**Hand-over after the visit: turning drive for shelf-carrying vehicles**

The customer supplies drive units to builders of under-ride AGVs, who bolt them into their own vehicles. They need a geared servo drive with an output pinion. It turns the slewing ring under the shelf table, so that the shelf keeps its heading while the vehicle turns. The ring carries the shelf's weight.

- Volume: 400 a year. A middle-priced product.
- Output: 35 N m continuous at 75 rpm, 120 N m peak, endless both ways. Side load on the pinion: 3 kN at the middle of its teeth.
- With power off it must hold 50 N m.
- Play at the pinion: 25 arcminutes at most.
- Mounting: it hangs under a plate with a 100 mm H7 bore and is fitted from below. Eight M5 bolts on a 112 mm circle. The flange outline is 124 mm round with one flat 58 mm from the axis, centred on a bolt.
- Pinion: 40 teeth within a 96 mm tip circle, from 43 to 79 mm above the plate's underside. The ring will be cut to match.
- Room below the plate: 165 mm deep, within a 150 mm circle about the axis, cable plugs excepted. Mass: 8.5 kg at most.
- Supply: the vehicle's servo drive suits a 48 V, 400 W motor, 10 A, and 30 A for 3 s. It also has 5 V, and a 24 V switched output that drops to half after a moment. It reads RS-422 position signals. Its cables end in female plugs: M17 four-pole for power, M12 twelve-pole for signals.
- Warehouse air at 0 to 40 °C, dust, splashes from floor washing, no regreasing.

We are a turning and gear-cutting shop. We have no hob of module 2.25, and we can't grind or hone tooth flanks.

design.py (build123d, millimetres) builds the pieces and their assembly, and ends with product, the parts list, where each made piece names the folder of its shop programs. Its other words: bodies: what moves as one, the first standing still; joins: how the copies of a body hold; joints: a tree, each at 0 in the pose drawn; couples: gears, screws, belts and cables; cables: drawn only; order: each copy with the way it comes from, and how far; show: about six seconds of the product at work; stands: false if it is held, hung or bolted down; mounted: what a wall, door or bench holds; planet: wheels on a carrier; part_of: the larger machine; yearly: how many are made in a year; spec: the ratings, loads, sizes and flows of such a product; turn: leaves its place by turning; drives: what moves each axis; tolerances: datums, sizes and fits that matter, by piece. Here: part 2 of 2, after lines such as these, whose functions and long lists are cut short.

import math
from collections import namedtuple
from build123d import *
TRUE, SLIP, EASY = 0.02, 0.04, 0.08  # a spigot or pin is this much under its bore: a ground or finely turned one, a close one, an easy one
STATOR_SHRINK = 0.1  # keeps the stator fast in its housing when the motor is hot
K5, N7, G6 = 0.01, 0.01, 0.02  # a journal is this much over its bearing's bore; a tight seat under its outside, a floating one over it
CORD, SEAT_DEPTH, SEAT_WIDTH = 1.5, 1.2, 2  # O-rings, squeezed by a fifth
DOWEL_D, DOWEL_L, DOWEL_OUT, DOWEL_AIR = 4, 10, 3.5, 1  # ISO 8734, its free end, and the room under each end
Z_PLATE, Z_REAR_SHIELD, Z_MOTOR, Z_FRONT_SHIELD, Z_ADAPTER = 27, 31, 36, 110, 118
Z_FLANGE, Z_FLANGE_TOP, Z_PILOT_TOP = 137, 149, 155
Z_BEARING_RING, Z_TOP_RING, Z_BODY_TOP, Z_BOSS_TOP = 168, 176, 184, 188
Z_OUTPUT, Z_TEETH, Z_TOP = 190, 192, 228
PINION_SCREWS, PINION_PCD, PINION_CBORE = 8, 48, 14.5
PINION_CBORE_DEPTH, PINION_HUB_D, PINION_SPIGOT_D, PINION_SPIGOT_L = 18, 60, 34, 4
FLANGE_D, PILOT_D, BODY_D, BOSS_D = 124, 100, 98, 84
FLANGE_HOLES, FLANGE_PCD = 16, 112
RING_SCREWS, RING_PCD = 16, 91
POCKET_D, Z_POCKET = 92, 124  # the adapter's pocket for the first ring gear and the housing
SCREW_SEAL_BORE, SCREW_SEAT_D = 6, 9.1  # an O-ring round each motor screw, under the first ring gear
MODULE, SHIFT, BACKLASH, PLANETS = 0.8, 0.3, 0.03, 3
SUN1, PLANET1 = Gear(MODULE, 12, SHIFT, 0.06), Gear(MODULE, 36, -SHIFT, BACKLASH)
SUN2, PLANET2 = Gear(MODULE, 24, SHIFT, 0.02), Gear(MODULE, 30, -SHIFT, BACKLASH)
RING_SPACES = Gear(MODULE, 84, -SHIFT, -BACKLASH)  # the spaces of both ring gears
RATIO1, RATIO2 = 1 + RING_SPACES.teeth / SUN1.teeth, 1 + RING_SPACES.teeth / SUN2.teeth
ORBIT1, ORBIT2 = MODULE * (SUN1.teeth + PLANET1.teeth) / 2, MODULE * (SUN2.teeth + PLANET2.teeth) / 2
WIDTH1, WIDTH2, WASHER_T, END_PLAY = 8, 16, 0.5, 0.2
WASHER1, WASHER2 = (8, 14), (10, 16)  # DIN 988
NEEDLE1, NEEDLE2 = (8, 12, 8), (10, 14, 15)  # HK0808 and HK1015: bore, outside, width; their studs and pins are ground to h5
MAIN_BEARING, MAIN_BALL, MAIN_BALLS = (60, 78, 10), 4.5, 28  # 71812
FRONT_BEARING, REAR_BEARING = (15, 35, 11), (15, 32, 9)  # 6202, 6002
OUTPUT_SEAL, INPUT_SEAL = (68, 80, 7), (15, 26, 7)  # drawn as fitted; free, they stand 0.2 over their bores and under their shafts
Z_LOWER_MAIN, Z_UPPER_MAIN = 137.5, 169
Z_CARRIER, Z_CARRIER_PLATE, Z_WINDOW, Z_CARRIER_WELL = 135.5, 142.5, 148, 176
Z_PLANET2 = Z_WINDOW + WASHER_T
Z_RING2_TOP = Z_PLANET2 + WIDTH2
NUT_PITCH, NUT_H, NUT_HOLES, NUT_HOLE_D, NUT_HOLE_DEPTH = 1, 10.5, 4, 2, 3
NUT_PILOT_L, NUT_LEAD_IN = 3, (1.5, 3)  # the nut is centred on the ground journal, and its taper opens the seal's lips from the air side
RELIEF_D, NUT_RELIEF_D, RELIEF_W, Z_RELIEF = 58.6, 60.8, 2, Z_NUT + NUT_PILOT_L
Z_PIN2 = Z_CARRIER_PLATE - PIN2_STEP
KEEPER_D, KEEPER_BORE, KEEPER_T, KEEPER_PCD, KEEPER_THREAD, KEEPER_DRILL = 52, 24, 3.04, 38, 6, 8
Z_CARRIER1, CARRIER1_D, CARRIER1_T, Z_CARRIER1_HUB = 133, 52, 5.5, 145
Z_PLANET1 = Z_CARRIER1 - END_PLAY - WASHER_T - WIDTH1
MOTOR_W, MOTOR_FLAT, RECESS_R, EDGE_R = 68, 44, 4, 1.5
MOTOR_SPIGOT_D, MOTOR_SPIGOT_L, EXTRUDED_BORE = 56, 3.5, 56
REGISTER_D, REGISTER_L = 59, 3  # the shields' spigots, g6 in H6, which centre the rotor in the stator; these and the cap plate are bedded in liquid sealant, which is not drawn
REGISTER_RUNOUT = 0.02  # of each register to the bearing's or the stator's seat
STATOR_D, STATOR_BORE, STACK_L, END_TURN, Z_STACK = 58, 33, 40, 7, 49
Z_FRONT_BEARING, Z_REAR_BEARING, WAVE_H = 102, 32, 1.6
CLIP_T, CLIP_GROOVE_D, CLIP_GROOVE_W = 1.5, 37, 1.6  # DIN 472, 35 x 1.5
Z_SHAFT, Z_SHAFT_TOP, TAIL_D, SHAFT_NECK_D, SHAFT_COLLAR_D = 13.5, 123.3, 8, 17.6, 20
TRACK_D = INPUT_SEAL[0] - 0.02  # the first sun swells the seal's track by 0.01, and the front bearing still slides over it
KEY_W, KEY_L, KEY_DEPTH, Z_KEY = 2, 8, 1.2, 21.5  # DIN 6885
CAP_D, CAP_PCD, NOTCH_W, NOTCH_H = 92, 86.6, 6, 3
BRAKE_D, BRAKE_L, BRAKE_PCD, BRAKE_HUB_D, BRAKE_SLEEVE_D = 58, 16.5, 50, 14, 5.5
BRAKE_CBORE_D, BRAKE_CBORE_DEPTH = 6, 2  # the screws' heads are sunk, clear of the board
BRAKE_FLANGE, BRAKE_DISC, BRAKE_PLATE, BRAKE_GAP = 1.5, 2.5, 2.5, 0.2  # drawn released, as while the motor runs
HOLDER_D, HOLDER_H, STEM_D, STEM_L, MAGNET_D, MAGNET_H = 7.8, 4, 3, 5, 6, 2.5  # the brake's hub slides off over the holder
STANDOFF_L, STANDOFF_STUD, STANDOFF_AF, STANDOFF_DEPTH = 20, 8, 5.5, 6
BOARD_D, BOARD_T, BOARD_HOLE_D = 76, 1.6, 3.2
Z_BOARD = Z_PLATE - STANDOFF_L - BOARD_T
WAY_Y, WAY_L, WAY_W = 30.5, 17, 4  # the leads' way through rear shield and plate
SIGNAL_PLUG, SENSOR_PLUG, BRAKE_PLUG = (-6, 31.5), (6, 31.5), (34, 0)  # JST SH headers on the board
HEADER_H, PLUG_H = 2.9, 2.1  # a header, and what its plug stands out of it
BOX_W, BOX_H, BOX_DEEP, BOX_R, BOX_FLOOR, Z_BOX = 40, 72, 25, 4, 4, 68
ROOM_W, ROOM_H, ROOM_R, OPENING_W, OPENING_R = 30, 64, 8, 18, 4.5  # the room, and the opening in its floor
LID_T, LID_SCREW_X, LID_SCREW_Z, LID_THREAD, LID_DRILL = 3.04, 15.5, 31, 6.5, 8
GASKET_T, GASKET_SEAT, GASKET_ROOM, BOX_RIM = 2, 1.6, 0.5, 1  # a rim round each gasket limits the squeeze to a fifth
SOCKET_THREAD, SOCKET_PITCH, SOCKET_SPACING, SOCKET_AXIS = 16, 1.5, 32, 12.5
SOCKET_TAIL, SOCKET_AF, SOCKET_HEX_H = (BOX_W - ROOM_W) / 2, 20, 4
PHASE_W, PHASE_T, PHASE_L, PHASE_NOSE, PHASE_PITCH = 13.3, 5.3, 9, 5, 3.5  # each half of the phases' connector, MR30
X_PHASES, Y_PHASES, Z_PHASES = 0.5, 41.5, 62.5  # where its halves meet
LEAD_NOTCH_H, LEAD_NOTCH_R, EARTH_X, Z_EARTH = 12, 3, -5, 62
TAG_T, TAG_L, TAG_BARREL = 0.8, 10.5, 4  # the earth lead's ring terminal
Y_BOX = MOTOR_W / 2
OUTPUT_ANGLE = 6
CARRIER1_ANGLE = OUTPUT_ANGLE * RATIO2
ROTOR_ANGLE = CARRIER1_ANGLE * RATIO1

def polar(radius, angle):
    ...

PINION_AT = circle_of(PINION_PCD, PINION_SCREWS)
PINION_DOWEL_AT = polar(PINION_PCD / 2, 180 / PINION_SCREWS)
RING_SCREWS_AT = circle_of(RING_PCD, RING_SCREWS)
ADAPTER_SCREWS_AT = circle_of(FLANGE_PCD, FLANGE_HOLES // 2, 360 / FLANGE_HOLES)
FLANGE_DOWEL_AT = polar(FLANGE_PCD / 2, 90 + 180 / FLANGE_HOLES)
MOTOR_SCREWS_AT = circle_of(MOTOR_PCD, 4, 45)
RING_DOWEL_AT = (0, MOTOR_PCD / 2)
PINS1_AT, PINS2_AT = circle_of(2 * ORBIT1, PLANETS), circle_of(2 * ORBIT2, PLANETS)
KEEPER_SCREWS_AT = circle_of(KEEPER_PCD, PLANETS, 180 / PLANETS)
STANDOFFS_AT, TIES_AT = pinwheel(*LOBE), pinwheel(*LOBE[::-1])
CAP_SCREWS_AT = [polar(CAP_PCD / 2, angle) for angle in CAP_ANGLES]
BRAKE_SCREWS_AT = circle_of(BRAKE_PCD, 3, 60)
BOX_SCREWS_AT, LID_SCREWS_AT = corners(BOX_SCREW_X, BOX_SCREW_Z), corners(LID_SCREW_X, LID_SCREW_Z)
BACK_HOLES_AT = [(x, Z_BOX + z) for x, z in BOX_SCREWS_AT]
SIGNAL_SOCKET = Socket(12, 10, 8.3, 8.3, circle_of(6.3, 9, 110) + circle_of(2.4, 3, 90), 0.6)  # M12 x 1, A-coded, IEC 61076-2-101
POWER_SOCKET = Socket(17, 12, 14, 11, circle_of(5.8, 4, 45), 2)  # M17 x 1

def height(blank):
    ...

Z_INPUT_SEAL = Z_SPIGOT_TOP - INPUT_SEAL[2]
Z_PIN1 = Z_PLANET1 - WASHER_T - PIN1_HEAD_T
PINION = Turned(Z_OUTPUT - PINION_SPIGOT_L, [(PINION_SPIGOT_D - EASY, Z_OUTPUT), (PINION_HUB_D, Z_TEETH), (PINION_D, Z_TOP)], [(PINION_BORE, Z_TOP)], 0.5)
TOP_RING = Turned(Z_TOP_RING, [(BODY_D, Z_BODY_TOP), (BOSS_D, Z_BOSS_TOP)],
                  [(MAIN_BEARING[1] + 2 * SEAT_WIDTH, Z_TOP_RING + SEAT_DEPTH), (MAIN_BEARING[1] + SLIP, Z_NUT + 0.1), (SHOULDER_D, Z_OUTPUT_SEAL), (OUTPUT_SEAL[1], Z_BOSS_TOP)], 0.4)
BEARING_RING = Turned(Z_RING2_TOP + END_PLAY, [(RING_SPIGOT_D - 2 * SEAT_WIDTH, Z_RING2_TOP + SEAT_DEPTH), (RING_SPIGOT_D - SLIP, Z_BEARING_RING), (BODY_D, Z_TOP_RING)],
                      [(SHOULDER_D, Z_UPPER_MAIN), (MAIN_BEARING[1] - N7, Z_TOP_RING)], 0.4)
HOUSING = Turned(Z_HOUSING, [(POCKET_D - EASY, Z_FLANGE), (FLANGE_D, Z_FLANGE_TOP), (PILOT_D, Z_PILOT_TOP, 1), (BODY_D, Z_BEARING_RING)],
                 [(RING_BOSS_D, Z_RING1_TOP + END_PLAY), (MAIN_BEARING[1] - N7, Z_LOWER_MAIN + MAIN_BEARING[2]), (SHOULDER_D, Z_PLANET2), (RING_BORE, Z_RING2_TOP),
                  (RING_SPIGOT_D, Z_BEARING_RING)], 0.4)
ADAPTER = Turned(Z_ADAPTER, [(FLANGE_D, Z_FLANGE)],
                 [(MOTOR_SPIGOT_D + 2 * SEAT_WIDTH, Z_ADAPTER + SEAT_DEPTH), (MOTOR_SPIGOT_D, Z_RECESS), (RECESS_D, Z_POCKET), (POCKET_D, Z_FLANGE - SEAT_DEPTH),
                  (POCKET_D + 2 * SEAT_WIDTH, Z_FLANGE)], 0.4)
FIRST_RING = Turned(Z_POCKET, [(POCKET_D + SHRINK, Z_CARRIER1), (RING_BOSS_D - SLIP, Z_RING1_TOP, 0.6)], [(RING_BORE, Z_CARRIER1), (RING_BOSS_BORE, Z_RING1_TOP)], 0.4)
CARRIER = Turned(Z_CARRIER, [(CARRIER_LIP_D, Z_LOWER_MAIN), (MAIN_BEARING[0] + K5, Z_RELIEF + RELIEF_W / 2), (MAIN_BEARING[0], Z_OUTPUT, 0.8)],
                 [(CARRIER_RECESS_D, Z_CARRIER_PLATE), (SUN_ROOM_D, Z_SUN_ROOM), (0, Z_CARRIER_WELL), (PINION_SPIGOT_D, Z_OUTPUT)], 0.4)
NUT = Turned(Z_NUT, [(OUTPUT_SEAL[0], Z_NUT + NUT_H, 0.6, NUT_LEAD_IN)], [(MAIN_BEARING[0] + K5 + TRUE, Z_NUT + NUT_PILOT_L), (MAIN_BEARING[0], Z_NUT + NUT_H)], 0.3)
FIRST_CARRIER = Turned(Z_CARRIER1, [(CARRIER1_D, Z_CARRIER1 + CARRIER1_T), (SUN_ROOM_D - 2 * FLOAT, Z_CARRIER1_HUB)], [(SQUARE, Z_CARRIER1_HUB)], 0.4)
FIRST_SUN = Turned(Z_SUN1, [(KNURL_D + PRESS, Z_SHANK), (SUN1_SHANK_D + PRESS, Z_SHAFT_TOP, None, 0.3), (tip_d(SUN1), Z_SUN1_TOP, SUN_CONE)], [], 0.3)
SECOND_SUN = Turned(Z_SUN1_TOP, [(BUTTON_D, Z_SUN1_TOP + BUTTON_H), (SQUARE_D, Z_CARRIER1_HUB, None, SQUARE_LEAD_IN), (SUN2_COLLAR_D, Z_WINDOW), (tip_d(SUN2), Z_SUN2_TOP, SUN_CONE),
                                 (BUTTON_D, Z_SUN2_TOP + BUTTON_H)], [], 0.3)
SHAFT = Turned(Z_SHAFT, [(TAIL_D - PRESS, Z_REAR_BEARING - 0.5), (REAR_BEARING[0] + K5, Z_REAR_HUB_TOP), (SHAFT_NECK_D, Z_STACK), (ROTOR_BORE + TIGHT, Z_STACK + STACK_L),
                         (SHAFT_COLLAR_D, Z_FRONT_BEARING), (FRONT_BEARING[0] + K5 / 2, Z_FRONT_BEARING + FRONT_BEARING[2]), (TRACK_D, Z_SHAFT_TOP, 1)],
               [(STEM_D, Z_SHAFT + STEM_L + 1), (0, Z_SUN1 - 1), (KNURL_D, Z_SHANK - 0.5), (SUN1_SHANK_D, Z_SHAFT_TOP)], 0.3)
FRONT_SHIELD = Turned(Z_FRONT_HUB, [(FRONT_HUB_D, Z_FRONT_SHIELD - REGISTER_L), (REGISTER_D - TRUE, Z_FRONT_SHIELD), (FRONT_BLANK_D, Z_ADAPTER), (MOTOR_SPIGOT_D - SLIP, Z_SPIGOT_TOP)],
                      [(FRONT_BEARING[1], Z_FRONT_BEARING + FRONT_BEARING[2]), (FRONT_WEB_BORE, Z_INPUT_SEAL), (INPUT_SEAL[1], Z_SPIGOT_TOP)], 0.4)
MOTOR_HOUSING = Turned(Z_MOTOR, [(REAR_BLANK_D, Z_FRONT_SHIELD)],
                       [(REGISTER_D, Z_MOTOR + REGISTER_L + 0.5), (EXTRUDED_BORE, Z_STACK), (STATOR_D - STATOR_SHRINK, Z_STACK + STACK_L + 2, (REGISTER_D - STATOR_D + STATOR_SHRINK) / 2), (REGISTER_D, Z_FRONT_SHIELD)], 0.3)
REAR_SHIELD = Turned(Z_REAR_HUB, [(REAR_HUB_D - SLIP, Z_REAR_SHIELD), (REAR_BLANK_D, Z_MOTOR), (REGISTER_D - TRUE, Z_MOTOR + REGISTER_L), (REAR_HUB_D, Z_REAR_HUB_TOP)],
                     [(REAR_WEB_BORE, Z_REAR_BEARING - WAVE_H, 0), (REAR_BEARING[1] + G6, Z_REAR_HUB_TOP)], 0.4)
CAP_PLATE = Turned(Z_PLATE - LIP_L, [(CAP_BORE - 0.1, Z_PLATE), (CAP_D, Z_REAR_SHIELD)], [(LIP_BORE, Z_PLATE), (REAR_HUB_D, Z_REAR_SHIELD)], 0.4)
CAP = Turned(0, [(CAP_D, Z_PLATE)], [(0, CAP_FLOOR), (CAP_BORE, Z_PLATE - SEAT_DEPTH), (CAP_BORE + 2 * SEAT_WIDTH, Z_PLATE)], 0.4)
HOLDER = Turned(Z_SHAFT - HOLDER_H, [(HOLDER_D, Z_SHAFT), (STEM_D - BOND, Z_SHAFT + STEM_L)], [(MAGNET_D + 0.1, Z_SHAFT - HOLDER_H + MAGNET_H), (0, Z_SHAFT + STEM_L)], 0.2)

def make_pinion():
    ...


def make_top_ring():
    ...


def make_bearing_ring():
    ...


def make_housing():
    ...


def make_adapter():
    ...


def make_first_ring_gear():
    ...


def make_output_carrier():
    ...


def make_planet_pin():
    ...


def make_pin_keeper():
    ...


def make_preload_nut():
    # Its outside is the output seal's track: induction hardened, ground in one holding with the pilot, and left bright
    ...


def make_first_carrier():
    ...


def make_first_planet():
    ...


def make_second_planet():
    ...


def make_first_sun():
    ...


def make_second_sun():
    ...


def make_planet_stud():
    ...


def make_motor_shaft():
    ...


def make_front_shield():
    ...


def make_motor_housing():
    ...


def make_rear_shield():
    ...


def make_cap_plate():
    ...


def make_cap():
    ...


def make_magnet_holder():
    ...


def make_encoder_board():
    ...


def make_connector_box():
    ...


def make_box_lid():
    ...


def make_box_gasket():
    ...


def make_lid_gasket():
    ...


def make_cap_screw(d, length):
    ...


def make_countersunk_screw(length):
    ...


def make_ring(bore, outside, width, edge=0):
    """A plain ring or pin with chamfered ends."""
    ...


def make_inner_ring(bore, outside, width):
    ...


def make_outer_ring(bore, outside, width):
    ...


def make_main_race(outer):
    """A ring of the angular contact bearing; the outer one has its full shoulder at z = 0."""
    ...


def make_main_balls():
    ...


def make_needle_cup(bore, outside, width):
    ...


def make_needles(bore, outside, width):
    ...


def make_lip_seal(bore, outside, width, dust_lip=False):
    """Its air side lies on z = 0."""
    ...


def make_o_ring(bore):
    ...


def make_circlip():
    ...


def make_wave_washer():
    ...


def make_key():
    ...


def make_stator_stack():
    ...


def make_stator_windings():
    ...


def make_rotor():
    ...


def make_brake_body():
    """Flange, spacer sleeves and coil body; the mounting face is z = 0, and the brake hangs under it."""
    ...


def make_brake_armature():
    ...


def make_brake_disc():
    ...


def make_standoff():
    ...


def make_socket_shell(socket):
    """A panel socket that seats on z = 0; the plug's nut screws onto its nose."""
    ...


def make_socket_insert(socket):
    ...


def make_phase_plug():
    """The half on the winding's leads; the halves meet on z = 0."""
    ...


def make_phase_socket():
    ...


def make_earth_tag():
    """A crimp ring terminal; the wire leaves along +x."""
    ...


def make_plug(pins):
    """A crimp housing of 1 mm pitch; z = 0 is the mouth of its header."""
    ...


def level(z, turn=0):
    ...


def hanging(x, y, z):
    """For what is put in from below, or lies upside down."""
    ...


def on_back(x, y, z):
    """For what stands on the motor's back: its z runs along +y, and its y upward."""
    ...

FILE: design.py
def on_side(z):
    """For a socket in the connector box's side: its z runs along +x."""
    return Location(Plane((BOX_W / 2, Y_SOCKETS, z), x_dir=(0, 0, 1), z_dir=(1, 0, 0)))


def on_pins(spots, carrier_angle, z, gear=None):
    """A place on each planet pin; a gear is turned so that it meshes with sun and ring."""
    spin = 180 / gear.teeth - carrier_angle * RING_SPACES.teeth / gear.teeth if gear else 0
    return [level(z, carrier_angle) * Location((x, y, 0), (0, 0, spin + 360 * k / PLANETS)) for k, (x, y) in enumerate(spots)]


Z_SIGNAL, Z_POWER = Z_BOX - SOCKET_SPACING / 2, Z_BOX + SOCKET_SPACING / 2
Y_SOCKETS, Y_LID = Y_BOX + SOCKET_AXIS, Y_BOX + BOX_DEEP
Z_HEADERS = Z_BOARD + BOARD_T + HEADER_H
Z_PLUGS = Z_HEADERS + PLUG_H

if __name__ == "__main__":
    output, first, rotor = Rot(Z=OUTPUT_ANGLE), Rot(Z=CARRIER1_ANGLE), Rot(Z=ROTOR_ANGLE)
    mains = [hanging(0, 0, Z_LOWER_MAIN + MAIN_BEARING[2]), level(Z_UPPER_MAIN)]  # back to back
    planets1, planets2 = on_pins(PINS1_AT, CARRIER1_ANGLE, Z_PLANET1, PLANET1), on_pins(PINS2_AT, OUTPUT_ANGLE, Z_PLANET2, PLANET2)
    outer_race, inner_race, balls = make_main_race(True), make_main_race(False), make_main_balls()
    planet1, cup1, needles1, washer1 = make_first_planet(), make_needle_cup(*NEEDLE1), make_needles(*NEEDLE1), make_ring(*WASHER1, WASHER_T)
    planet2, cup2, needles2, washer2 = make_second_planet(), make_needle_cup(*NEEDLE2), make_needles(*NEEDLE2), make_ring(*WASHER2, WASHER_T)
    stud, pin, dowel, standoff = make_planet_stud(), make_planet_pin(), make_ring(0, DOWEL_D, DOWEL_L, 0.4), make_standoff()
    o_ring, screw_o_ring, lead_plug = make_o_ring(MAIN_BEARING[1]), make_o_ring(SCREW_SEAL_BORE), make_plug(2)
    screw = {size: make_cap_screw(*size) for size in ((8, 30), (5, 25), (5, 20), (4, 85), (3, 20), (3, 18), (3, 10), (3, 8), (3, 6), (3, 5), (2.5, 28))}
    keeper_screw = make_countersunk_screw(8)
    assembly = Compound(children=[
        level(HOUSING.base) * make_housing(),  # Housing-1
        level(BEARING_RING.base) * make_bearing_ring(),  # Bearing ring-1
        level(TOP_RING.base) * make_top_ring(),  # Top ring-1
        level(ADAPTER.base) * make_adapter(),  # Adapter-1
        level(FIRST_RING.base) * make_first_ring_gear(),  # First ring gear-1
        *[Pos(x, y, Z_BODY_TOP) * screw[3, 20] for x, y in RING_SCREWS_AT],  # Ring screw
        *[hanging(x, y, Z_ADAPTER) * screw[5, 25] for x, y in ADAPTER_SCREWS_AT],  # Adapter screw
        *[hanging(x, y, Z_FRONT_SHIELD) * screw[5, 20] for x, y in MOTOR_SCREWS_AT],  # Motor screw
        Pos(*FLANGE_DOWEL_AT, Z_FLANGE - DOWEL_OUT) * dowel,  # Dowel-1
        Pos(*RING_DOWEL_AT, Z_POCKET - DOWEL_OUT) * dowel,  # Dowel-2
        output * Pos(*PINION_DOWEL_AT, Z_OUTPUT + DOWEL_OUT - DOWEL_L) * dowel,  # Dowel-3
        level(Z_RING2_TOP + SEAT_DEPTH / 2) * o_ring,  # O-ring-1
        level(Z_TOP_RING + SEAT_DEPTH / 2) * o_ring,  # O-ring-2
        level(Z_PLATE - SEAT_DEPTH / 2) * o_ring,  # O-ring-3
        level(Z_FLANGE - SEAT_DEPTH / 2) * make_o_ring(POCKET_D),  # Adapter O-ring-1
        level(Z_ADAPTER + SEAT_DEPTH / 2) * make_o_ring(MOTOR_SPIGOT_D),  # Motor O-ring-1
        *[Pos(x, y, Z_POCKET - SEAT_DEPTH / 2) * screw_o_ring for x, y in MOTOR_SCREWS_AT],  # Screw O-ring
        hanging(0, 0, Z_BOSS_TOP) * make_lip_seal(*OUTPUT_SEAL, dust_lip=True),  # Output seal-1
        level(Z_INPUT_SEAL) * make_lip_seal(TRACK_D, *INPUT_SEAL[1:]),  # Input seal-1
        *[place * outer_race for place in mains],  # Main bearing outer ring
        *[place * balls for place in mains],  # Main bearing balls
        *[place * inner_race for place in mains],  # Main bearing inner ring
        output * level(PINION.base) * make_pinion(),  # Pinion-1
        *[output * Pos(x, y, Z_TOP - PINION_CBORE_DEPTH) * screw[8, 30] for x, y in PINION_AT],  # Pinion screw
        output * level(CARRIER.base) * make_output_carrier(),  # Output carrier-1
        output * level(NUT.base) * make_preload_nut(),  # Preload nut-1
        *[place * pin for place in on_pins(PINS2_AT, OUTPUT_ANGLE, Z_PIN2)],  # Planet pin
        output * level(Z_CARRIER_PLATE - KEEPER_T) * make_pin_keeper(),  # Pin keeper-1
        *[output * hanging(x, y, Z_CARRIER_PLATE - KEEPER_T) * keeper_screw for x, y in KEEPER_SCREWS_AT],  # Keeper screw
        *[place * planet2 for place in planets2],  # Second planet
        *[place * Pos(Z=WIDTH2 / 2) * cup2 for place in planets2],  # Second needle cup
        *[place * Pos(Z=WIDTH2 / 2) * needles2 for place in planets2],  # Second needles
        *[place * Pos(Z=z) * washer2 for z in (-WASHER_T, WIDTH2 + END_PLAY) for place in planets2],  # Second thrust washer
        first * level(SECOND_SUN.base) * make_second_sun(),  # Second sun-1
        first * level(FIRST_CARRIER.base) * make_first_carrier(),  # First carrier-1
        *[place * stud for place in on_pins(PINS1_AT, CARRIER1_ANGLE, Z_PIN1)],  # Planet stud
        *[place * planet1 for place in planets1],  # First planet
        *[place * Pos(Z=WIDTH1 / 2) * cup1 for place in planets1],  # First needle cup
        *[place * Pos(Z=WIDTH1 / 2) * needles1 for place in planets1],  # First needles
        *[place * Pos(Z=z) * washer1 for z in (-WASHER_T, WIDTH1 + END_PLAY) for place in planets1],  # First thrust washer
        rotor * level(FIRST_SUN.base) * make_first_sun(),  # First sun-1
        rotor * level(SHAFT.base) * make_motor_shaft(),  # Motor shaft-1
        rotor * level(Z_STACK) * make_rotor(),  # Rotor-1
        level(Z_STACK) * make_stator_stack(),  # Stator-1
        level(Z_STACK) * make_stator_windings(),  # Windings-1
        level(FRONT_SHIELD.base) * make_front_shield(),  # Front shield-1
        level(MOTOR_HOUSING.base) * make_motor_housing(),  # Motor housing-1
        level(REAR_SHIELD.base) * make_rear_shield(),  # Rear shield-1
        *[hanging(x, y, Z_REAR_SHIELD) * screw[4, 85] for x, y in TIES_AT],  # Tie screw
        level(Z_FRONT_BEARING) * make_outer_ring(*FRONT_BEARING),  # Front bearing outer ring-1
        level(Z_FRONT_BEARING) * make_inner_ring(*FRONT_BEARING),  # Front bearing inner ring-1
        level(Z_FRONT_BEARING - CLIP_T) * make_circlip(),  # Circlip-1
        level(Z_REAR_BEARING) * make_outer_ring(*REAR_BEARING),  # Rear bearing outer ring-1
        level(Z_REAR_BEARING) * make_inner_ring(*REAR_BEARING),  # Rear bearing inner ring-1
        level(Z_REAR_BEARING - WAVE_H) * make_wave_washer(),  # Wave washer-1
        level(CAP_PLATE.base) * make_cap_plate(),  # Cap plate-1
        *[hanging(x, y, Z_PLATE) * standoff for x, y in STANDOFFS_AT],  # Standoff
        level(Z_PLATE) * make_brake_body(),  # Brake body-1
        level(Z_PLATE - BRAKE_FLANGE - BRAKE_DISC - BRAKE_GAP) * make_brake_armature(),  # Brake armature-1
        rotor * level(Z_PLATE - BRAKE_FLANGE - BRAKE_GAP / 2) * make_brake_disc(),  # Brake disc-1
        rotor * Location((TAIL_D / 2 - KEY_DEPTH, 0, Z_KEY), (0, 90, 0)) * make_key(),  # Brake key-1
        *[hanging(x, y, Z_PLATE - BRAKE_L + BRAKE_CBORE_DEPTH) * screw[3, 18] for x, y in BRAKE_SCREWS_AT],  # Brake screw
        level(HOLDER.base) * make_magnet_holder(),  # Magnet holder-1
        level(HOLDER.base) * make_ring(0, MAGNET_D, MAGNET_H, 0.2),  # Encoder magnet-1
        level(Z_BOARD) * make_encoder_board(),  # Encoder board-1
        *[hanging(x, y, Z_BOARD) * screw[3, 6] for x, y in STANDOFFS_AT],  # Board screw
        Pos(*SIGNAL_PLUG, Z_HEADERS) * make_plug(12),  # Signal plug-1
        Pos(*SENSOR_PLUG, Z_HEADERS) * lead_plug,  # Lead plug-1
        Pos(*BRAKE_PLUG, Z_HEADERS) * Rot(Z=90) * lead_plug,  # Lead plug-2
        level(CAP.base) * make_cap(),  # Cap-1
        *[hanging(x, y, NOTCH_H) * screw[2.5, 28] for x, y in CAP_SCREWS_AT],  # Cap screw
        on_back(EARTH_X, MOTOR_W / 2, Z_EARTH) * Rot(Z=90) * make_earth_tag(),  # Earth tag-1
        on_back(EARTH_X, MOTOR_W / 2 + TAG_T, Z_EARTH) * screw[3, 5],  # Earth screw-1
        on_back(0, Y_BOX - (GASKET_T - GASKET_SEAT) / 2, Z_BOX) * make_box_gasket(),  # Box gasket-1
        on_back(0, Y_BOX, Z_BOX) * make_connector_box(),  # Connector box-1
        *[on_back(x, Y_BOX + BOX_FLOOR, z) * screw[3, 8] for x, z in BACK_HOLES_AT],  # Box screw
        on_side(Z_POWER) * make_socket_shell(POWER_SOCKET),  # Power socket-1
        on_side(Z_POWER) * make_socket_insert(POWER_SOCKET),  # Power insert-1
        on_side(Z_SIGNAL) * make_socket_shell(SIGNAL_SOCKET),  # Signal socket-1
        on_side(Z_SIGNAL) * make_socket_insert(SIGNAL_SOCKET),  # Signal insert-1
        Pos(X_PHASES, Y_PHASES, Z_PHASES) * make_phase_plug(),  # Phase plug-1
        Pos(X_PHASES, Y_PHASES, Z_PHASES) * make_phase_socket(),  # Phase socket-1
        on_back(0, Y_LID - (GASKET_T + GASKET_SEAT) / 2, Z_BOX) * make_lid_gasket(),  # Lid gasket-1
        on_back(0, Y_LID, Z_BOX) * make_box_lid(),  # Box lid-1
        *[on_back(x, Y_LID + LID_T, Z_BOX + z) * screw[3, 10] for x, z in LID_SCREWS_AT],  # Lid screw
    ])


# ---- The product
def copies(name, count, start=1):
    return [f"{name}-{k}" for k in range(start, start + count)]


def made(name, material, finish, **more):
    return {name: {"folder": name.lower().replace(" ", "_"), "material": material, "finish": finish, **more}}


def unit(bought, parts, **more):
    """The pieces of one bought unit, each with its material, finish and grams."""
    return {name: {"bought": bought, "material": material, "finish": finish, "grams": grams, **more} for name, (material, finish, grams) in parts.items()}


def thread(male, d, pitch, start, end):
    return {"male": male, "d": d, "pitch": pitch, "from": [0, 0, start], "to": [0, 0, end]}


def rings(name, number=1):
    return [f"{name} outer ring-{number}", f"{name} inner ring-{number}"]


def put(what, way=None, travel=0):
    return {"put": [what] if isinstance(what, str) else what, **({"from": list(way), "travel": travel} if way else {})}


def running_true(blank, face, *rounds):
    """Round faces of a motor piece, as (diameter, level, band), that run true to the first of them; face is the level on which the piece seats."""
    features = [{"at": [d / 2, 0, z - blank.base], "size": band, "position": REGISTER_RUNOUT} for d, z, band in rounds]
    return {"datums": [[(MOTOR_W + REGISTER_D) / 4, 0, face - blank.base], features[0]["at"]], "features": features}


def group(name, *steps):
    return {"group": name, "steps": list(steps)}


def lead(d, finish, *points):
    return {"d": d, "finish": finish, "through": [["frame", list(at), list(way)] for at, way in points]}


ABOVE, BELOW, BEHIND, RIGHT, LEFT = (0, 0, 1), (0, 0, -1), (0, 1, 0), (1, 0, 0), (-1, 0, 0)
EACH = range(1, PLANETS + 1)
TEMPERED, CASE, ALLOY = "alloy steel 42CrMo4", "case-hardening steel 16MnCr5", "aluminium 6061-T6"
BLACK, BLACK_ALLOY = "blackened steel", "#26262a anodised"
RATIO, EFFICIENCY = RATIO1 * RATIO2, 0.9
MOTOR_NM, MOTOR_PEAK_NM, MOTOR_RPM = 1.27, 3.8, 3000
BRAKE_NM = 1.6  # 58 N m at the pinion, 1.4 times its rated torque
X_CONTACTS, Y_WINDING, Z_TABS = ROOM_W / 2, EXTRUDED_BORE / 2 - 1.2, Z_STACK - 4.5
EARTH_PIN, *PHASE_PINS = [(X_CONTACTS, Y_SOCKETS - v, Z_POWER + u) for u, v in (POWER_SOCKET.contacts[k] for k in (0, 3, 2, 1))]
PHASES = [(X_PHASES + k * PHASE_PITCH, colour) for k, colour in ((-1, "red"), (0, "blue"), (1, "black"))]
POWER_CONNECTOR, SIGNAL_CONNECTOR = "circular connector M17 x 1 power, male, 4 pins, panel, 20 A, 40 A for 5 s", "circular connector M12 x 1 A, male, 12 pins, panel, 30 V, 1.5 A"
Z_FRONT_REGISTER, Z_REAR_REGISTER = Z_FRONT_SHIELD - REGISTER_L / 2, Z_MOTOR + REGISTER_L / 2
PANEL_THREAD = thread(True, SOCKET_THREAD, SOCKET_PITCH, 0, -SOCKET_TAIL)

product = {
    "name": "AGV turntable drive",
    "yearly": 400,
    "part_of": "under-ride AGV",
    "stands": False,
    "mounted": ["Housing-1"],
    "pieces": {
        **made("Pinion", TEMPERED, BLACK),
        **made("Top ring", "steel C45", BLACK),
        **made("Bearing ring", "steel C45", BLACK),
        **made("Housing", TEMPERED, BLACK),
        **made("Adapter", ALLOY, BLACK_ALLOY),
        **made("First ring gear", TEMPERED, "steel"),
        **made("Output carrier", TEMPERED, "steel", threads=[thread(True, MAIN_BEARING[0], NUT_PITCH, Z_RELIEF + RELIEF_W - Z_CARRIER, height(CARRIER))]),
        **made("Preload nut", TEMPERED, BLACK, threads=[thread(False, MAIN_BEARING[0], NUT_PITCH, NUT_PILOT_L + RELIEF_W, NUT_H)]),
        **made("Planet pin", "bearing steel 100Cr6", "ground steel"),
        **made("Pin keeper", "mild steel S235", "steel"),
        **made("First carrier", TEMPERED, "steel"),
        **made("First planet", CASE, "steel"),
        **made("Second planet", CASE, "steel"),
        **made("First sun", CASE, "steel"),
        **made("Second sun", CASE, "steel"),
        **made("Planet stud", "bearing steel 100Cr6", "ground steel"),
        **made("Motor shaft", TEMPERED, "ground steel"),
        **made("Front shield", ALLOY, "aluminium"),
        **made("Motor housing", "aluminium 6063-T6", "aluminium"),
        **made("Rear shield", ALLOY, BLACK_ALLOY),
        **made("Cap plate", ALLOY, "aluminium"),
        **made("Cap", ALLOY, "aluminium"),
        **made("Magnet holder", "brass C360", "brass"),
        **made("Encoder board", "FR4", "green"),
        **made("Connector box", ALLOY, "aluminium"),
        **made("Box lid", "aluminium 5052-H32", "aluminium"),
        **made("Box gasket", "rubber NBR", "black rubber"),
        **made("Lid gasket", "rubber NBR", "black rubber"),
        # Screws and standoffs are set with thread-locking compound, the earth screw with lacquer on its head; the joins leave that out
        **{name: {"bought": f"ISO4762 {size}", "finish": BLACK} for name, size in {
            "Pinion screw": "M8x30", "Ring screw": "M3x20", "Adapter screw": "M5x25", "Motor screw": "M5x20", "Tie screw": "M4x85", "Brake screw": "M3x18"}.items()},
        **{name: {"bought": f"ISO4762 {size}", "finish": "stainless steel"} for name, size in {
            "Cap screw": "M2.5x28", "Box screw": "M3x8", "Lid screw": "M3x10", "Board screw": "M3x6", "Earth screw": "M3x5"}.items()},
        "Keeper screw": {"bought": "ISO10642 M3x8", "finish": BLACK},
        **{f"{name} bearing {ring} ring": {"bought": f"BEARING {size}"} for name, size in {"Front": 6202, "Rear": 6002}.items() for ring in ("outer", "inner")},
        "O-ring": {"bought": "ORING 78x1.5"},
        "Adapter O-ring": {"bought": "ORING 92x1.5"},
        "Motor O-ring": {"bought": "ORING 56x1.5"},
        "Screw O-ring": {"bought": "ORING 6x1.5"},
        "Encoder magnet": {"bought": "MAGNET 6x2.5"},  # magnetised across its diameter
        **unit("angular contact ball bearing 71812, 60 x 78 x 10, 11.4 kN", {
            "Main bearing outer ring": ("bearing steel", "ground steel", 46), "Main bearing inner ring": ("bearing steel", "ground steel", 43),
            "Main bearing balls": ("steel balls in a brass cage", "brass", 12)}),
        **unit("drawn cup needle bearing HK0808, 8 x 12 x 8", {
            "First needle cup": ("case-hardened sheet steel", "bright steel", 1.5), "First needles": ("bearing steel 100Cr6", "bright steel", 1.2)}),
        **unit("drawn cup needle bearing HK1015, 10 x 14 x 15", {
            "Second needle cup": ("case-hardened sheet steel", "bright steel", 2.8), "Second needles": ("bearing steel 100Cr6", "bright steel", 3.2)}),
        **unit("shim ring 8 x 14 x 0.5, hardened steel, DIN 988", {"First thrust washer": ("hardened steel", "steel", 0.4)}),
        **unit("shim ring 10 x 16 x 0.5, hardened steel, DIN 988", {"Second thrust washer": ("hardened steel", "steel", 0.5)}),
        **unit("hardened dowel pin 4 m6 x 10, steel, ISO 8734", {"Dowel": ("hardened steel, 60 HRC", "ground steel", 1)}),
        **unit("rotary shaft seal 68 x 80 x 7, type AS, nbr", {"Output seal": ("rubber", "black rubber", 20)}),
        **unit("rotary shaft seal 15 x 26 x 7, type A, nbr", {"Input seal": ("rubber", "black rubber", 5.5)}),
        **unit("bore circlip DIN 472 35 x 1.5, groove 37 x 1.6", {"Circlip": ("spring steel", BLACK, 3.3)}, flexible=True),
        **unit("wave spring washer for a bearing of 32, 31.6 x 26.4 x 0.4, 50 N, 3 high when free", {"Wave washer": ("spring steel", "bright steel", 0.7)}, flexible=True),
        **unit("parallel key DIN6885 A 2 x 2 x 8, steel C45", {"Brake key": ("steel C45", "bright steel", 0.2)}),
        **unit("frameless servo motor 58 x 40, bore 18, 48 V 400 W, 1.27 N m, 3000 rpm, with thermistor", {
            "Stator": ("laminated silicon steel", "steel", 345), "Windings": ("copper, varnished", "copper", 170), "Rotor": ("steel core with neodymium magnets", "nickel", 158)}),
        **unit(f"thin spring-applied brake {BRAKE_NM} N m, 24 V 8 W, bore {TAIL_D}, {BRAKE_D} x {BRAKE_L}, flange", {
            "Brake body": ("mild steel S235", "zinc steel", 190), "Brake armature": ("mild steel S235", "steel", 46), "Brake disc": ("steel hub, disc with linings", "black linings", 13)}),
        **unit("male-female hexagon standoff M3 x 20 + 8, 5.5 across flats, steel", {"Standoff": ("steel", "zinc steel", 4.2)},
               threads=[thread(True, 3, 0.5, 0, -STANDOFF_STUD), thread(False, 3, 0.5, STANDOFF_L, STANDOFF_L - STANDOFF_DEPTH)]),
        **unit("plug JST SHR-12V-S-B, 12 pins, 50 V, 1 A", {"Signal plug": ("pbt with tinned contacts", "white plastic", 0.2)}),
        **unit("plug JST SHR-02V-S-B, 2 pins, 50 V, 1 A", {"Lead plug": ("pbt with tinned contacts", "white plastic", 0.05)}),
        **unit("crimp ring terminal M3, 1.5-2.5 mm2", {"Earth tag": ("copper, tinned", "tin", 0.6)}),
        **unit("keyed connector MR30, 3 poles, 15 A, 30 A for 1 min", {
            "Phase plug": ("pa66 with gilt brass contacts", "yellow plastic", 1.2), "Phase socket": ("pa66 with gilt brass contacts", "yellow plastic", 1.2)}),
        **unit(POWER_CONNECTOR, {"Power socket": ("brass, nickel plated", "nickel", 20)}, threads=[PANEL_THREAD]),
        **unit(POWER_CONNECTOR, {"Power insert": ("pa66 with brass contacts", "black plastic", 3)}),
        **unit(SIGNAL_CONNECTOR, {"Signal socket": ("brass, nickel plated", "nickel", 20)}, threads=[PANEL_THREAD]),
        **unit(SIGNAL_CONNECTOR, {"Signal insert": ("pa66 with brass contacts", "black plastic", 1)}),
    },

    "bodies": {
        "frame": ["Housing-1"],
        "output": ["Output carrier-1", "Pinion-1", "Preload nut-1", "Dowel-3", *copies("Pinion screw", PINION_SCREWS), *copies("Main bearing inner ring", 2),
                   *copies("Planet pin", PLANETS), *copies("Second thrust washer", 2 * PLANETS), "Pin keeper-1", *copies("Keeper screw", PLANETS)],
        "first carrier": ["First carrier-1", "Second sun-1", *copies("Planet stud", PLANETS), *copies("First thrust washer", 2 * PLANETS)],
        "rotor": ["Motor shaft-1", "Rotor-1", "First sun-1", "Front bearing inner ring-1", "Rear bearing inner ring-1", "Brake disc-1", "Brake key-1", "Magnet holder-1", "Encoder magnet-1"],
        **{f"{stage.lower()} planet {k}": [f"{stage} planet-{k}", f"{stage} needle cup-{k}", f"{stage} needles-{k}"] for stage in ("First", "Second") for k in EACH},
    },
    "joins": [[f"{a}-1", f"{b}-1", "press"] for a, b in (
        ("Stator", "Motor housing"), ("Rotor", "Motor shaft"), ("First sun", "Motor shaft"), ("Brake key", "Motor shaft"), ("First ring gear", "Adapter"),
        ("Front bearing inner ring", "Motor shaft"), ("Rear bearing inner ring", "Motor shaft"), ("Input seal", "Front shield"), ("Output seal", "Top ring"), ("Dowel", "Housing"),
        ("Second sun", "First carrier"), ("Main bearing outer ring", "Housing"), ("Main bearing inner ring", "Output carrier"))]
    + [["Main bearing outer ring-2", "Bearing ring-1", "press"], ["Dowel-2", "First ring gear-1", "press"], ["Dowel-3", "Output carrier-1", "press"],
       ["Main bearing inner ring-2", "Output carrier-1", "press"], ["Circlip-1", "Front shield-1", "snap"]]
    + [[f"{kind} insert-1", f"{kind} socket-1", "press"] for kind in ("Power", "Signal")]
    # Anaerobic compound; in the preload nut's thread it both keeps the setting and closes the way past the output seal
    + [[f"{a}-1", f"{b}-1", "glue"] for a, b in (("Preload nut", "Output carrier"), ("Magnet holder", "Motor shaft"), ("Encoder magnet", "Magnet holder"))]
    + [[f"{a}-{k}", b.format(k), "press"] for k in EACH for a, b in (
        ("Planet stud", "First carrier-1"), ("First needle cup", "First planet-{}"), ("Second needle cup", "Second planet-{}"))],
    "joints": [
        {"name": "turn", "type": "hinge", "on": "frame", "moves": "output", "at": [0, 0, Z_UPPER_MAIN], "axis": ABOVE},
        {"name": "first carrier", "type": "hinge", "on": "output", "moves": "first carrier", "at": [0, 0, Z_CARRIER1_HUB], "axis": ABOVE},
        {"name": "rotor", "type": "hinge", "on": "frame", "moves": "rotor", "at": [0, 0, Z_FRONT_BEARING], "axis": ABOVE},
        *[{"name": f"{stage} planet {k}", "type": "hinge", "on": carrier, "moves": f"{stage} planet {k}", "at": [*polar(orbit, angle + 360 * (k - 1) / PLANETS), z], "axis": ABOVE}
          for stage, carrier, orbit, angle, z in (("first", "first carrier", ORBIT1, CARRIER1_ANGLE, Z_PLANET1 + WIDTH1 / 2), ("second", "output", ORBIT2, OUTPUT_ANGLE, Z_PLANET2 + WIDTH2 / 2))
          for k in EACH],
    ],
    "couples": [
        *[{"follows": f"second planet {k}", "drive": "turn", "ratio": -RING_SPACES.teeth / PLANET2.teeth, "between": [f"Second planet-{k}", "Housing-1"], "planet": True} for k in EACH],
        {"follows": "first carrier", "drive": "turn", "ratio": RATIO2 - 1, "between": ["Second sun-1", "Second planet-1"], "planet": True},
        *[{"follows": f"first planet {k}", "drive": "turn", "ratio": -RATIO2 * RING_SPACES.teeth / PLANET1.teeth, "between": [f"First planet-{k}", "First ring gear-1"], "planet": True} for k in EACH],
        {"follows": "rotor", "drive": "turn", "ratio": RATIO, "between": ["First sun-1", "First planet-1"], "planet": True},
    ],
    "drives": [{"joint": "turn", "by": ["Stator-1", "Rotor-1"], "rated": round(MOTOR_NM * RATIO * EFFICIENCY), "peak": round(MOTOR_PEAK_NM * RATIO * EFFICIENCY, -1),
                "speed": MOTOR_RPM * 6 / RATIO, "brake": True}],
    # Rails, all from the vehicle's servo drive, which fuses them, and whose stop circuit cuts the phases and the brake's supply:
    #   48 V, three phases, 10 A and 30 A for 3 s: power socket, three tails of 1.5 mm2, phase socket and plug, the winding's leads; the fourth pin earths the motor housing
    #   5 V, 0.15 A: signal socket, signal lead, header J1 of the encoder board; A, B and index return as RS-422 pairs, the absolute angle as PWM
    #   24 V, 0.33 A, the drive's brake output, which drops to half once the brake is open (2 W): signal lead, J1, J2, brake lead, brake coil;
    #     a two-way suppressor on the board clamps the coil at 37 V, so that the brake closes quickly
    #   winding thermistor: sensor lead, J3, J1, the drive's temperature input
    # Signal, sensor and brake leads are bundles of twelve, two and two wires in a sleeve, each drawn as one cable
    "cables": [
        *[lead(2.4, f"{colour} silicone", ((x, Y_WINDING, Z_TABS), BEHIND), ((x, Y_BOX - 2, Z_TABS), BEHIND), ((x, Y_PHASES, Z_PHASES - PHASE_L), ABOVE)) for x, colour in PHASES],
        *[lead(2.4, f"{colour} silicone", ((x, Y_PHASES, Z_PHASES + PHASE_L), ABOVE), (pin, RIGHT)) for (x, colour), pin in zip(PHASES, PHASE_PINS)],
        lead(2.4, "green silicone", ((EARTH_X, Y_BOX + TAG_BARREL / 2, Z_EARTH + TAG_L), ABOVE), (EARTH_PIN, RIGHT)),
        lead(3, "grey rubber", ((X_CONTACTS, Y_SOCKETS, Z_SIGNAL), LEFT), ((4, Y_SOCKETS + 2, Z_SIGNAL), LEFT), ((-6.5, Y_PHASES - 2, Z_SIGNAL - 5.5), (0, -1, -0.5)),
             ((SIGNAL_PLUG[0], WAY_Y, Z_REAR_SHIELD + 3), BELOW), ((SIGNAL_PLUG[0], WAY_Y, Z_PLATE), BELOW), ((*SIGNAL_PLUG, Z_PLUGS), BELOW)),
        lead(1.2, "white rubber", ((SENSOR_PLUG[0], Y_WINDING - 0.7, Z_TABS), BEHIND), ((SENSOR_PLUG[0], WAY_Y, Z_MOTOR + 4), BELOW), ((*SENSOR_PLUG, Z_PLUGS), BELOW)),
        lead(1.6, "yellow rubber", ((BRAKE_D / 2, 0, Z_PLUGS + 5), RIGHT), ((*BRAKE_PLUG, Z_PLUGS), BELOW)),
    ],
    "order": [
        group("magnet", put("Magnet holder-1"), put("Encoder magnet-1", BELOW, 5)),
        group("shaft", put("Motor shaft-1"), put("First sun-1", ABOVE, 15), put(rings("Front bearing"), ABOVE, 35)),
        group("stator", put("Motor housing-1"), put(["Stator-1", "Windings-1"], ABOVE, 75)),
        # The sockets are screwed in with their tails hanging free
        group("box", put("Connector box-1"), put(["Power socket-1", "Power insert-1"], RIGHT, 15), put(["Signal socket-1", "Signal insert-1"], RIGHT, 15)),
        group("first ring", put("First ring gear-1"), put("Dowel-2", BELOW, 10)),
        group("adapter", put("Adapter-1"), put(copies("Screw O-ring", 4), ABOVE, 20), put("@first ring", ABOVE, 20)),
        # Needles, main bearings and seal lips are packed with the gear grease as they go in
        *[group(f"{stage.lower()} planet {k}", put(f"{stage} planet-{k}"), put([f"{stage} needle cup-{k}", f"{stage} needles-{k}"], ABOVE, 20)) for stage in ("First", "Second") for k in EACH],
        group("first stage", put("Second sun-1"), put("First carrier-1", BELOW, 15),
              put(copies("First thrust washer", PLANETS, PLANETS + 1), BELOW, 5), *[put(f"@first planet {k}", BELOW, 15) for k in EACH],
              put(copies("First thrust washer", PLANETS), BELOW, 5), put(copies("Planet stud", PLANETS), BELOW, 20)),
        group("carrier", put("Output carrier-1"), put("Dowel-3", ABOVE, 10), put([*rings("Main bearing"), "Main bearing balls-1"], ABOVE, 60),
              *[put(what, (*polar(1, OUTPUT_ANGLE + 360 * (k - 1) / PLANETS), 0), 35) for k in EACH
                for what in (f"Second thrust washer-{k}", f"@second planet {k}", f"Second thrust washer-{k + PLANETS}")],
              put(copies("Planet pin", PLANETS), BELOW, 40), put("Pin keeper-1", BELOW, 10), put(copies("Keeper screw", PLANETS), BELOW, 15)),
        group("top ring", put("Top ring-1"), put("Output seal-1", ABOVE, 10)),
        # The nut comes last, when the screws have drawn the bearing ring down: it is turned until a dial on the output face shows no end play,
        # and then 4 degrees more, which is 0.01 mm or about 500 N of preload
        group("reducer", put("Housing-1"), put("Dowel-1", BELOW, 15), put("@carrier", BELOW, 65), put("O-ring-1", ABOVE, 30), put("Bearing ring-1", ABOVE, 35),
              put([*rings("Main bearing", 2), "Main bearing balls-2"], ABOVE, 30), put("O-ring-2", ABOVE, 20), put("@top ring", ABOVE, 20),
              put(copies("Ring screw", RING_SCREWS), ABOVE, 25), put("Preload nut-1", ABOVE, 20)),
        put("Front shield-1"), put("@shaft", BELOW, 40), put("Circlip-1", BELOW, 95), put("Rotor-1", BELOW, 80), put(rings("Rear bearing"), BELOW, 30), put("Input seal-1", ABOVE, 20),
        put("@stator", BELOW, 100), put("Wave washer-1", BELOW, 20), put("Rear shield-1", BELOW, 30), put(copies("Tie screw", 4), BELOW, 90),
        put("Motor O-ring-1", ABOVE, 20), put("@adapter", ABOVE, 20), put(copies("Motor screw", 4), BELOW, 25),
        # The first stage is meshed in plain view. The rest of the grease goes half into the open adapter and half into the carrier's windows; then the case is closed
        put("@first stage", ABOVE, 20), put("Adapter O-ring-1", ABOVE, 10), put("@reducer", ABOVE, 40), put(copies("Adapter screw", FLANGE_HOLES // 2), BELOW, 30),
        put("Cap plate-1", BELOW, 20), put(copies("Standoff", 4), BELOW, 15), put("Brake key-1", (*polar(1, ROTOR_ANGLE), 0), 5),
        put(["Brake body-1", "Brake armature-1", "Brake disc-1"], BELOW, 25), put(copies("Brake screw", 3), BELOW, 25), put("@magnet", BELOW, 15),
        put("Encoder board-1", BELOW, 10), put(copies("Board screw", 4), BELOW, 10),
        put("Box gasket-1", BEHIND, 20), put("@box", BEHIND, 20), put(copies("Box screw", 4), BEHIND, 30), put(["Signal plug-1", *copies("Lead plug", 2)], ABOVE, 4),
        put("Earth tag-1", BEHIND, 30), put("Earth screw-1", BEHIND, 30), put("Phase socket-1", BEHIND, 25),
        {"put": ["Phase plug-1"], "path": [[0, 0, -PHASE_NOSE - 1], [0, 25, 0]]}, put("Lid gasket-1", BEHIND, 10), put("Box lid-1", BEHIND, 10), put(copies("Lid screw", 4), BEHIND, 15),
        # With the cap still off, the encoder is zeroed: the brake is opened, a direct current from phase U to V and W draws the rotor onto a pole,
        # and probes on the board's underside burn that zero, and the PWM output's switch, into the sensor
        put("O-ring-3", BELOW, 30), put("Cap-1", BELOW, 30), put(copies("Cap screw", len(CAP_SCREWS_AT)), BELOW, 30),
        put("Pinion-1", ABOVE, 15), put(copies("Pinion screw", PINION_SCREWS), ABOVE, 50),
    ],
    "tolerances": {
        "Front shield": running_true(FRONT_SHIELD, Z_FRONT_SHIELD, (REGISTER_D - TRUE, Z_FRONT_REGISTER, "js6"), (FRONT_BEARING[1], Z_FRONT_REGISTER, "H7")),
        "Rear shield": running_true(REAR_SHIELD, Z_MOTOR, (REGISTER_D - TRUE, Z_REAR_REGISTER, "js6"), (REAR_BEARING[1] + G6, Z_REAR_REGISTER, "H7")),
        "Motor housing": running_true(MOTOR_HOUSING, Z_FRONT_SHIELD, (STATOR_D - STATOR_SHRINK, Z_STACK + STACK_L / 2, "H7"),
                                      (REGISTER_D, Z_FRONT_REGISTER, "H6"), (REGISTER_D, Z_REAR_REGISTER, "H6")),
    },
    "show": [{"move": {"turn": 360}, "seconds": 2.5}, {"move": {"turn": 180}, "seconds": 1.5}, {"move": {"turn": 0}, "seconds": 2}],
    "spec": {
        "grams": 6600,
        "size": [FLANGE_D, None, Z_TOP],
        "volts": 48,
        "watts": 400,
        "mates": [["Housing-1", f"PCD {FLANGE_PCD}"]],
        "loads": [{"on": "Pinion-1", "newtons": 3000, "way": [1, 0, 0], "at": [0, 0, (Z_TEETH + Z_TOP) / 2]}, {"joint": "turn", "newton_metres": 120}],
    },
}
